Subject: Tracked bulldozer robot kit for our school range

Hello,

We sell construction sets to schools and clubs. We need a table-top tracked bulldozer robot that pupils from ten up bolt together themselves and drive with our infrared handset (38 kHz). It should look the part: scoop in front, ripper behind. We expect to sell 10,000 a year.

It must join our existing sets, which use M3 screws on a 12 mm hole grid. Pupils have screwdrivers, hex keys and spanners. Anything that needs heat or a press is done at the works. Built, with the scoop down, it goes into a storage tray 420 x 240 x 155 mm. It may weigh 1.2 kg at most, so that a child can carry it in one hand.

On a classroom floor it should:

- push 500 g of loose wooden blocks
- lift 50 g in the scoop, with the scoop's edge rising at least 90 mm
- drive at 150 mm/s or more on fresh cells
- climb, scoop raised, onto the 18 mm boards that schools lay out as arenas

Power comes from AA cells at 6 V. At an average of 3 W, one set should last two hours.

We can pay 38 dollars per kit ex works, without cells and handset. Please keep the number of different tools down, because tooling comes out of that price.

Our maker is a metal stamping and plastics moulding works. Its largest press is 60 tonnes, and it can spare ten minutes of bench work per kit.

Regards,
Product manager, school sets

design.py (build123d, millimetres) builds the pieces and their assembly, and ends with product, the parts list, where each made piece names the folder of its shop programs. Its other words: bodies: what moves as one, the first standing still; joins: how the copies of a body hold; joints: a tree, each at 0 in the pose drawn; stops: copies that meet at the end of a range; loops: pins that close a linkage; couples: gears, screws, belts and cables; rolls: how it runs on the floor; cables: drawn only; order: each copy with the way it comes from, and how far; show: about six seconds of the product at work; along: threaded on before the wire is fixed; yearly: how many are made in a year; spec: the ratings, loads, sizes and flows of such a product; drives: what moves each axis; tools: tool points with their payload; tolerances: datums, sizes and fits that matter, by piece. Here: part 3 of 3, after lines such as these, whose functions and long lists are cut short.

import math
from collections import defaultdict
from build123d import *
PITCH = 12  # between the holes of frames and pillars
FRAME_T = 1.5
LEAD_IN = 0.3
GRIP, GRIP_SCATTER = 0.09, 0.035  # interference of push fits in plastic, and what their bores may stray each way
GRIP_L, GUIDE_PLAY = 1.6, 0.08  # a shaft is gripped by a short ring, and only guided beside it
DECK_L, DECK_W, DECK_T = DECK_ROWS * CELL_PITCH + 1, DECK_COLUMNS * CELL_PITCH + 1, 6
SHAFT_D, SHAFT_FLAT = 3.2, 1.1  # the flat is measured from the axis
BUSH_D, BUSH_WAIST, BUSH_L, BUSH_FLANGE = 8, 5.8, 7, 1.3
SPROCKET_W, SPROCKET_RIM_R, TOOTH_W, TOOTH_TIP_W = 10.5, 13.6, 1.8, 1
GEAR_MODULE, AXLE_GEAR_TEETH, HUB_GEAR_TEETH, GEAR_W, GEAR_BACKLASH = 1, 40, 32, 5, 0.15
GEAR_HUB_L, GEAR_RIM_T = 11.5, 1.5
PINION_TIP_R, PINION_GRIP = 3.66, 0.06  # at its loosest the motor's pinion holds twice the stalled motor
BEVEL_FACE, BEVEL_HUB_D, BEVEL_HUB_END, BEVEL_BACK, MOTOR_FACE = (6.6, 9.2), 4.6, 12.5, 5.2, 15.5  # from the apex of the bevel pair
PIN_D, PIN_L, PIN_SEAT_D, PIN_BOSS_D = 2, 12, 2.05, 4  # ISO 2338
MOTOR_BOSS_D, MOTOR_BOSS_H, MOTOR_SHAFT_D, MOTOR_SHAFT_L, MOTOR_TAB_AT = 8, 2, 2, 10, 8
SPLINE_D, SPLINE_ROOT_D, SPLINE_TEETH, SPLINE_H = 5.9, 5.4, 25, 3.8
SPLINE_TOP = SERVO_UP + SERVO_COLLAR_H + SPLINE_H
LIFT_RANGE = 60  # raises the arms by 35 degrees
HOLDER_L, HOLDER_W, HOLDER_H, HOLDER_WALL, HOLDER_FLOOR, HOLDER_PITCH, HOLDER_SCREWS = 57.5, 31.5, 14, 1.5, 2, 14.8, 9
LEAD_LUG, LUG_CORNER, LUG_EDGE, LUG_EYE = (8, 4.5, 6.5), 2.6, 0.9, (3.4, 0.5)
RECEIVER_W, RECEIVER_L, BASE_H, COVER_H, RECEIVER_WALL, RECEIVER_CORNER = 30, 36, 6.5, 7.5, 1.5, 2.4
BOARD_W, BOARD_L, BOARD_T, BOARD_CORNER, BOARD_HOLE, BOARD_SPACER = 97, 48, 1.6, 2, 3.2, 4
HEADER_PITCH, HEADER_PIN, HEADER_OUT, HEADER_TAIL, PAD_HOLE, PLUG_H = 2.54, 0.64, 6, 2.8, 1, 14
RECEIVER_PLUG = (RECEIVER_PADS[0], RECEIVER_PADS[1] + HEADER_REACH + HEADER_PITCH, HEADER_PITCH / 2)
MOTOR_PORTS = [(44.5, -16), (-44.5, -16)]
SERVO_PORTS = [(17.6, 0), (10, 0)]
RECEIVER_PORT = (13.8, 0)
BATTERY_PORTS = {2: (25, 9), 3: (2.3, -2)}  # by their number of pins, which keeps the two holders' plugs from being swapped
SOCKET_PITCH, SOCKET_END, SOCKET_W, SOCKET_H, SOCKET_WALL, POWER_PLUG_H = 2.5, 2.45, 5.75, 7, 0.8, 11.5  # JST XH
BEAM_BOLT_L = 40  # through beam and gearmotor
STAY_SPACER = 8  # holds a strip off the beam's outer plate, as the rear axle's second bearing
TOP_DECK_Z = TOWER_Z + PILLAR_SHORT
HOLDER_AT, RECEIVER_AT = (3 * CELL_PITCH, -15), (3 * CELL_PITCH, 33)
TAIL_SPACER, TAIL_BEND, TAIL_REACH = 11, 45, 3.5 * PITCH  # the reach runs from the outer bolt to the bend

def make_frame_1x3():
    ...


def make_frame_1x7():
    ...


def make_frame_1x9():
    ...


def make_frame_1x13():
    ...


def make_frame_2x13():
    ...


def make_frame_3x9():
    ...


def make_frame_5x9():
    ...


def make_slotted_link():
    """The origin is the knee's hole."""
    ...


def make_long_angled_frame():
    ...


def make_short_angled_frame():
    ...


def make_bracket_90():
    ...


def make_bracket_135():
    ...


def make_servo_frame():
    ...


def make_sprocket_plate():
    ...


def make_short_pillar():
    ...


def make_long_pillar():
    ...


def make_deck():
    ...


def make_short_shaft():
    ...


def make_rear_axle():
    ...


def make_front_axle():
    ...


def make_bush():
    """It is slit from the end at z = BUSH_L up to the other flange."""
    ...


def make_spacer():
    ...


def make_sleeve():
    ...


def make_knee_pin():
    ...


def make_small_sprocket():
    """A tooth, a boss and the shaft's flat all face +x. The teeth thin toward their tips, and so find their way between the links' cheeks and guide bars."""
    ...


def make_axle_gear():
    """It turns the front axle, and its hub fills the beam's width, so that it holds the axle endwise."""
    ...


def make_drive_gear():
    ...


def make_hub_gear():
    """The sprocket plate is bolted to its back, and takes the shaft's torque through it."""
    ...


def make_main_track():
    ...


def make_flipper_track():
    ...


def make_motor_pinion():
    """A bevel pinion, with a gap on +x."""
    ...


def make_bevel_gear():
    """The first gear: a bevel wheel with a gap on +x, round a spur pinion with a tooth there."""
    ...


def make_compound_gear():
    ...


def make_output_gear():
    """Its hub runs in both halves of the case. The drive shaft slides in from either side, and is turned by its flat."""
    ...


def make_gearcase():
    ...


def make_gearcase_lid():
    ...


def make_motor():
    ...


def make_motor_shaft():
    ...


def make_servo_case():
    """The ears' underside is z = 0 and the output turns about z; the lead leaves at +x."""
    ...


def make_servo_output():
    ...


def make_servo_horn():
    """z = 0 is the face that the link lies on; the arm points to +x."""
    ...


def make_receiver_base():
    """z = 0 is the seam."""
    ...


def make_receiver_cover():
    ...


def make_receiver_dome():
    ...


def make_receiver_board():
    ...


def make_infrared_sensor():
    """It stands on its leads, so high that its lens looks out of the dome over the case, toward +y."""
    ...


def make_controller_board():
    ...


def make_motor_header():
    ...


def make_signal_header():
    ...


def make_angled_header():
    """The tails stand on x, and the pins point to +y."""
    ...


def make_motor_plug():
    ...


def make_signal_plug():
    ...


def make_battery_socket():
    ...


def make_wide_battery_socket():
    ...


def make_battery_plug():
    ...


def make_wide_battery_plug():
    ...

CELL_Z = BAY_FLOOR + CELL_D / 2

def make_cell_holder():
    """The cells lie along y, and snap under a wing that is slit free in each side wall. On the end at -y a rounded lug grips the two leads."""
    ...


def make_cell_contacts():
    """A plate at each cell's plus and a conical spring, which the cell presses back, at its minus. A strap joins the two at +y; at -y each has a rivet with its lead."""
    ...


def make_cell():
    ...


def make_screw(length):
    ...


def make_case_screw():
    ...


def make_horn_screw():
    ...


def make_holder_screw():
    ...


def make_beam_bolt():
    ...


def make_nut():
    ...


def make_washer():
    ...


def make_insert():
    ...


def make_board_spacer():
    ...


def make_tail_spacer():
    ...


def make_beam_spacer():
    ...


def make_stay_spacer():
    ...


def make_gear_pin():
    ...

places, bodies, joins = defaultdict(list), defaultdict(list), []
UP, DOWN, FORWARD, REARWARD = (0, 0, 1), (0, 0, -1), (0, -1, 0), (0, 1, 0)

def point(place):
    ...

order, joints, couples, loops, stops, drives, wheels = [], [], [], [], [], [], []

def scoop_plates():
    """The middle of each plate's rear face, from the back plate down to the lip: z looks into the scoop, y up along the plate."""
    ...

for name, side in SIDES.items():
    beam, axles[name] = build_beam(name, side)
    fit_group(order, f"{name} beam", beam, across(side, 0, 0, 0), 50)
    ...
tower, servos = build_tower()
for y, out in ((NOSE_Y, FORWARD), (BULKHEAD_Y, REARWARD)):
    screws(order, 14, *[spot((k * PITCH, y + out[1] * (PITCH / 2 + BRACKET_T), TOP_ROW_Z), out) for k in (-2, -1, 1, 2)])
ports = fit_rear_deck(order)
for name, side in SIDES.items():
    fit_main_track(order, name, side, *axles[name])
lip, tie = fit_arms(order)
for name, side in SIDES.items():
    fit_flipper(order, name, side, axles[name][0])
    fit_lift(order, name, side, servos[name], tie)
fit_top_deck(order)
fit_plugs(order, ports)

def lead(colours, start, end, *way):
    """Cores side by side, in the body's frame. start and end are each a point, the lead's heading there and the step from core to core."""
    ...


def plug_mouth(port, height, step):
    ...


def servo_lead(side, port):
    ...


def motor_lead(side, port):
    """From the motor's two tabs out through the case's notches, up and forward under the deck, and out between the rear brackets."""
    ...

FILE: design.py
def battery_lead(side, colours, pins, *way):
    x, y, z = side * HOLDER_AT[0], HOLDER_AT[1] - HOLDER_L / 2 - LEAD_LUG[1] / 2, TOP_DECK_Z + DECK_T + CELL_Z + LEAD_LUG[2] / 2
    lug, loop = ((x, y, z - 0.5), UP, (-LEAD_LUG[0] / 2, 0, 0)), [(x - 1, y - 7.5, z + 5.6), (x - 3, y - 13.5, z - 1), (x - 5.5, y - 10, z - 13)]
    return lead(colours, lug, plug_mouth(BATTERY_PORTS[pins], 2 * SOCKET_WALL + POWER_PLUG_H, ((pins - 1) * SOCKET_PITCH, 0, 0)), *loop, *way)


def receiver_lead():
    """What is too long hangs in a loop beside the tower."""
    at = Vector(*RECEIVER_AT, TOP_DECK_Z + DECK_T + BASE_H) + RECEIVER_PLUG + (0, PLUG_H - 1.5, 0)
    way = [(26, 64, 95), (30, 71, 88), (35, 66, 78), (37.5, 57, 69), (38, 48, 57), (38, 36, 51), (37.5, 27, 42), (37, 37, 33.5), (37, 58, 34), (35, 70, 45), (24, 75, 63),
           (RECEIVER_PORT[0], 82, 81), (RECEIVER_PORT[0], 95, 81)]
    return lead(RIBBON, (at, REARWARD, (-HEADER_PITCH, 0, 0)), plug_mouth(RECEIVER_PORT, HEADER_PITCH + PLUG_H, (0, HEADER_PITCH, 0)), *way)


# Rails, all on the controller board:
#   6 V for motors, servos and receiver, 2.2 A with all four stalled and 3.1 A for a moment, from two holders of two AA cells, in series through the two battery sockets, a 2 A resettable fuse and a pair of transistors that the slide switch turns on;
#   3.3 V, 0.05 A from a low-drop regulator, for the ATmega328P at 8 MHz. It works down to 2.5 V, as does the receiver; half-used cells give 3.4 V while it pushes and lifts.
# Each track motor (0.45 A at work) hangs on one bridge of the DRV8847 (1 A, from 2.7 V) by a red and black lead to its motor header.
#   A sense resistor limits it to 0.83 A, so that a stalled motor takes 1.5 W. The program ramps the tracks over 0.3 s, which keeps starts and stops under 0.1 g.
# Each servo (0.7 A stalled) takes 6 V and its pulse by its own ribbon from a signal header, and has its potentiometer inside.
# The infrared receiver makes its own 3.3 V, so that all signal headers have the same pins, and answers by its ribbon on the middle signal header. The slide switch is the stop: it cuts all rails.
RIBBON = ("black", "red", "white")
cables = [
    *servo_lead(1, SERVO_PORTS[0]), *servo_lead(-1, SERVO_PORTS[1]),
    *motor_lead(1, MOTOR_PORTS[0]), *motor_lead(-1, MOTOR_PORTS[1]),
    *battery_lead(1, ("light grey", "light grey"), 3, (-1, -44, 73), (-15, -31, 73), (-16, 0, 74.5), (-16, 50, 75), (-9, 80, 79), (0, 94, 77)),
    *battery_lead(-1, ("red", "white"), 2, (-26, -44, 78.5), (-24, -25, 76), (-23, 0, 75), (-21, 50, 76), (-8, 85, 86), (18, 106, 80)),
    *receiver_lead(),
]


def copies(name, piece):
    return [place * piece for place in places[name]]


if __name__ == "__main__":
    assembly = Compound(children=[
        *copies("Frame 1x3", make_frame_1x3()),  # Frame 1x3
        *copies("Frame 1x7", make_frame_1x7()),  # Frame 1x7
        *copies("Frame 1x9", make_frame_1x9()),  # Frame 1x9
        *copies("Frame 1x13", make_frame_1x13()),  # Frame 1x13
        *copies("Frame 2x13", make_frame_2x13()),  # Frame 2x13
        *copies("Frame 3x9", make_frame_3x9()),  # Frame 3x9
        *copies("Frame 5x9", make_frame_5x9()),  # Frame 5x9
        *copies("Long angled frame", make_long_angled_frame()),  # Long angled frame
        *copies("Short angled frame", make_short_angled_frame()),  # Short angled frame
        *copies("Slotted link", make_slotted_link()),  # Slotted link
        *copies("Sprocket plate", make_sprocket_plate()),  # Sprocket plate
        *copies("Bracket 90", make_bracket_90()),  # Bracket 90
        *copies("Bracket 135", make_bracket_135()),  # Bracket 135
        *copies("Servo frame", make_servo_frame()),  # Servo frame
        *copies("Short pillar", make_short_pillar()),  # Short pillar
        *copies("Long pillar", make_long_pillar()),  # Long pillar
        *copies("Deck", make_deck()),  # Deck
        *copies("Gearcase", make_gearcase()),  # Gearcase
        *copies("Gearcase lid", make_gearcase_lid()),  # Gearcase lid
        *copies("Short shaft", make_short_shaft()),  # Short shaft
        *copies("Rear axle", make_rear_axle()),  # Rear axle
        *copies("Front axle", make_front_axle()),  # Front axle
        *copies("Bush", make_bush()),  # Bush
        *copies("Spacer", make_spacer()),  # Spacer
        *copies("Sleeve", make_sleeve()),  # Sleeve
        *copies("Knee pin", make_knee_pin()),  # Knee pin
        *copies("Main track", make_main_track()),  # Main track
        *copies("Flipper track", make_flipper_track()),  # Flipper track
        *copies("Small sprocket", make_small_sprocket()),  # Small sprocket
        *copies("Axle gear", make_axle_gear()),  # Axle gear
        *copies("Drive gear", make_drive_gear()),  # Drive gear
        *copies("Hub gear", make_hub_gear()),  # Hub gear
        *copies("Motor pinion", make_motor_pinion()),  # Motor pinion
        *copies("Bevel gear", make_bevel_gear()),  # Bevel gear
        *copies("Compound gear", make_compound_gear()),  # Compound gear
        *copies("Output gear", make_output_gear()),  # Output gear
        *copies("Servo horn", make_servo_horn()),  # Servo horn
        *copies("Receiver base", make_receiver_base()),  # Receiver base
        *copies("Receiver cover", make_receiver_cover()),  # Receiver cover
        *copies("Receiver dome", make_receiver_dome()),  # Receiver dome
        *copies("Controller board", make_controller_board()),  # Controller board
        *copies("Receiver board", make_receiver_board()),  # Receiver board
        *copies("Motor", make_motor()),  # Motor
        *copies("Motor shaft", make_motor_shaft()),  # Motor shaft
        *copies("Servo case", make_servo_case()),  # Servo case
        *copies("Servo output", make_servo_output()),  # Servo output
        *copies("Cell holder", make_cell_holder()),  # Cell holder
        *copies("Cell contacts", make_cell_contacts()),  # Cell contacts

        *copies("Cell", make_cell()),  # Cell
        *copies("Motor header", make_motor_header()),  # Motor header
        *copies("Signal header", make_signal_header()),  # Signal header
        *copies("Angled header", make_angled_header()),  # Angled header
        *copies("Infrared sensor", make_infrared_sensor()),  # Infrared sensor
        *copies("Battery socket", make_battery_socket()),  # Battery socket
        *copies("Wide battery socket", make_wide_battery_socket()),  # Wide battery socket
        *copies("Motor plug", make_motor_plug()),  # Motor plug
        *copies("Signal plug", make_signal_plug()),  # Signal plug
        *copies("Battery plug", make_battery_plug()),  # Battery plug
        *copies("Wide battery plug", make_wide_battery_plug()),  # Wide battery plug
        *copies("Case screw", make_case_screw()),  # Case screw
        *copies("Horn screw", make_horn_screw()),  # Horn screw
        *copies("Holder screw", make_holder_screw()),  # Holder screw
        *copies("Beam bolt", make_beam_bolt()),  # Beam bolt
        *copies("Nut", make_nut()),  # Nut
        *copies("Washer", make_washer()),  # Washer
        *copies("Insert", make_insert()),  # Insert
        *copies("Gear pin", make_gear_pin()),  # Gear pin
        *copies("Board spacer", make_board_spacer()),  # Board spacer
        *copies("Tail spacer", make_tail_spacer()),  # Tail spacer
        *copies("Beam spacer", make_beam_spacer()),  # Beam spacer
        *copies("Stay spacer", make_stay_spacer()),  # Stay spacer
        *copies("Screw M3x6", make_screw(6)),  # Screw M3x6
        *copies("Screw M3x8", make_screw(8)),  # Screw M3x8
        *copies("Screw M3x10", make_screw(10)),  # Screw M3x10
        *copies("Screw M3x14", make_screw(14)),  # Screw M3x14
        *copies("Screw M3x16", make_screw(16)),  # Screw M3x16
        *copies("Screw M3x18", make_screw(18)),  # Screw M3x18
        *copies("Screw M3x22", make_screw(22)),  # Screw M3x22
        *copies("Screw M3x25", make_screw(25)),  # Screw M3x25
    ])

BLACK, WHITE, BLACKENED = "black plastic", "white plastic", "blackened steel"
DARK_GREY, GREY, LIGHT_GREY = "#424744 plastic", "#9aa39b plastic", "#c6c6c6 plastic"
MOTOR = "small brushed DC motor 280, 6 V, 9500 rpm, with 100 nF across its terminals"
SERVO = "hobby servo standard 40 g with potentiometer, plastic gears, 6 V, 0.4 N m"
HOLDER = "battery holder 2 x AA with leads, 3 V, 2.4 Ah"


def made(name, material, finish):
    return {name: {"folder": name.lower().replace(" ", "_"), "material": material, "finish": finish}}


def bought(name, sold_as, finish, **more):
    return {name: {"bought": sold_as, "finish": finish, **more}}


def push_fit(d, at):
    return {"features": [{"at": list(at), "d": d, "size": [-GRIP_SCATTER, GRIP_SCATTER]}]}


product = {
    "name": "Tracked bulldozer robot, construction kit model",
    "yearly": 10000,
    "pieces": {
        **made("Frame 1x3", "aluminium 5052-H32", "aluminium"),
        **made("Frame 1x7", "aluminium 5052-H32", "aluminium"),
        **made("Frame 1x9", "aluminium 5052-H32", "aluminium"),
        **made("Frame 1x13", "aluminium 5052-H32", "aluminium"),
        **made("Frame 2x13", "aluminium 5052-H32", "aluminium"),
        **made("Frame 3x9", "aluminium 5052-H32", "aluminium"),
        **made("Frame 5x9", "aluminium 5052-H32", "aluminium"),
        **made("Long angled frame", "aluminium 5052-H32", "aluminium"),
        **made("Short angled frame", "aluminium 5052-H32", "aluminium"),
        **made("Slotted link", "aluminium 5052-H32", "aluminium"),
        **made("Sprocket plate", "aluminium 5052-H32", "aluminium"),
        **made("Bracket 90", "steel DC01", "nickel"),
        **made("Bracket 135", "aluminium 5052-H32", "aluminium"),
        **made("Servo frame", "steel DC01", "nickel"),
        **made("Short pillar", "ABS", BLACK),
        **made("Long pillar", "ABS", BLACK),
        **made("Deck", "ABS", BLACK),
        **made("Gearcase", "ABS", BLACK),
        **made("Gearcase lid", "ABS", BLACK),
        **made("Short shaft", "alloy steel 42CrMo4", BLACKENED),
        **made("Rear axle", "alloy steel 42CrMo4", BLACKENED),
        **made("Front axle", "alloy steel 42CrMo4", BLACKENED),
        **made("Bush", "acetal (POM)", WHITE),
        **made("Spacer", "acetal (POM)", BLACK),
        **made("Sleeve", "acetal (POM)", BLACK),
        **made("Knee pin", "acetal (POM)", BLACK),
        **made("Main track", "TPU", BLACK),  # 55 Shore D
        **made("Flipper track", "TPU", BLACK),
        **made("Small sprocket", "acetal (POM)", GREY),
        **made("Axle gear", "acetal (POM)", DARK_GREY),
        **made("Drive gear", "acetal (POM)", DARK_GREY),
        **made("Hub gear", "acetal (POM)", DARK_GREY),
        **made("Motor pinion", "acetal (POM)", WHITE),
        **made("Bevel gear", "acetal (POM)", WHITE),
        **made("Compound gear", "acetal (POM)", WHITE),
        **made("Output gear", "acetal (POM)", WHITE),
        **made("Servo horn", "PA6-GF30", BLACK),
        **made("Receiver base", "ABS", LIGHT_GREY),
        **made("Receiver cover", "ABS", LIGHT_GREY),
        **made("Receiver dome", "PC", "#2a1026 plastic"),
        **made("Controller board", "FR4", BLACK),
        **made("Receiver board", "FR4", BLACK),
        **bought("Motor", MOTOR, "zinc steel", material="steel", grams=41.5),
        **bought("Motor shaft", MOTOR, "steel", material="steel", grams=0.3),
        **bought("Servo case", SERVO, BLACK, material="pa6, glass-filled", grams=38.8),
        **bought("Servo output", SERVO, WHITE, material="pa6", grams=1.2, threads=[{"male": False, "d": 3, "pitch": 0.5, "from": [0, 0, SPLINE_TOP], "to": [0, 0, SPLINE_TOP - SPLINE_H - 1]}]),
        **bought("Cell holder", HOLDER, BLACK, material="PP", grams=6),
        **bought("Cell contacts", HOLDER, "nickel", material="spring steel, nickel plated", grams=1.1, flexible=True),
        **bought("Cell", "CELL AA", "black paint", grams=23),
        **bought("Motor header", "pin header 1x2, 2.54 mm pitch, straight", BLACK, material="brass pins in PBT", grams=0.12),
        **bought("Signal header", "pin header 1x3, 2.54 mm pitch, straight", BLACK, material="brass pins in PBT", grams=0.18),
        **bought("Angled header", "pin header 1x3, 2.54 mm pitch, right angle", BLACK, material="brass pins in PBT", grams=0.2),
        **bought("Infrared sensor", "infrared receiver module TSOP38238, 38 kHz, 2.5 to 5.5 V", BLACK, material="epoxy", grams=0.3),
        **bought("Battery socket", "JST XH socket, 2 pins, upright, 3 A", "red plastic", material="brass pins in PA6", grams=0.3),
        **bought("Wide battery socket", "JST XH socket, 3 pins, upright, 3 A", WHITE, material="brass pins in PA6", grams=0.4),
        **bought("Motor plug", "crimp plug 1x2, 2.54 mm pitch, 3 A", BLACK, material="PA6", grams=0.3),
        **bought("Signal plug", "crimp plug 1x3, 2.54 mm pitch, 3 A", BLACK, material="PA6", grams=0.4),
        **bought("Battery plug", "JST XH plug, 2 contacts, 3 A", WHITE, material="PA6", grams=0.3),
        **bought("Wide battery plug", "JST XH plug, 3 contacts, 3 A", WHITE, material="PA6", grams=0.4),
        **bought("Case screw", "TAPPING 2.2x9.5", BLACKENED),
        **bought("Horn screw", "ISO7380 M3x5", BLACKENED),
        **bought("Holder screw", "ISO10642 M3x12", BLACKENED),
        **bought("Beam bolt", f"ISO4762 M3x{BEAM_BOLT_L}", BLACKENED),
        **bought("Nut", "ISO4032 M3", BLACKENED),
        **bought("Washer", "ISO7089 M3", BLACKENED),
        **bought("Insert", "INSERT M3x4", "brass"),
        **bought("Gear pin", f"ISO2338 {PIN_D}x{PIN_L}", "steel"),
        **bought("Board spacer", f"round spacer M3 x {BOARD_SPACER}, bore 3.2, outside 6, nylon", BLACK, material="PA6"),
        **bought("Tail spacer", f"round spacer M3 x {TAIL_SPACER}, bore 3.2, outside 7, nylon", BLACK, material="PA6"),
        **bought("Beam spacer", f"round spacer M3 x {PITCH}, bore 3.2, outside 6, nylon", BLACK, material="PA6"),
        **bought("Stay spacer", f"round spacer M3 x {STAY_SPACER}, bore 3.2, outside 6, nylon", BLACK, material="PA6"),
        **{name: {"bought": name.replace("Screw", "ISO7045"), "finish": BLACKENED} for name in places if name.startswith("Screw")},
    },
    "bodies": dict(bodies),
    "joins": joins,
    "joints": joints,
    "loops": loops,
    "stops": stops,
    "couples": couples,
    "drives": drives,
    "tools": [{"on": lip, "at": point(scoop_plates()[0][2] * Pos(0, 0, FRAME_T)), "payload_kg": 0.05}],
    "rolls": {"along": [0, -1, 0], "wheels": wheels},
    "cables": cables,
    "tolerances": {
        **{name: push_fit(SHAFT_D - GRIP, (0, 0, end - LEAD_IN - GRIP_L / 2))
           for name, end in (("Bush", BUSH_L), ("Small sprocket", SPROCKET_W / 2), ("Axle gear", GEAR_HUB_L / 2), ("Drive gear", GEAR_HUB_L / 2), ("Hub gear", GEAR_HUB_L - GEAR_W / 2))},
        "Motor pinion": push_fit(MOTOR_SHAFT_D - PINION_GRIP, (0, 0, -BEVEL_FACE[1])),
    },
    "order": order,
    "show": [
        {"move": {"roll": 90}, "seconds": 1.5},
        {"move": {"left lift": LIFT_RANGE, "right lift": LIFT_RANGE}, "seconds": 1.3},
        {"move": {"roll": 0}, "seconds": 1.5},
        {"move": {"left lift": 0, "right lift": 0}, "seconds": 1.3},
    ],
    "spec": {"grams": 950, "volts": 6, "watts": 3, "run_hours": 2},
}
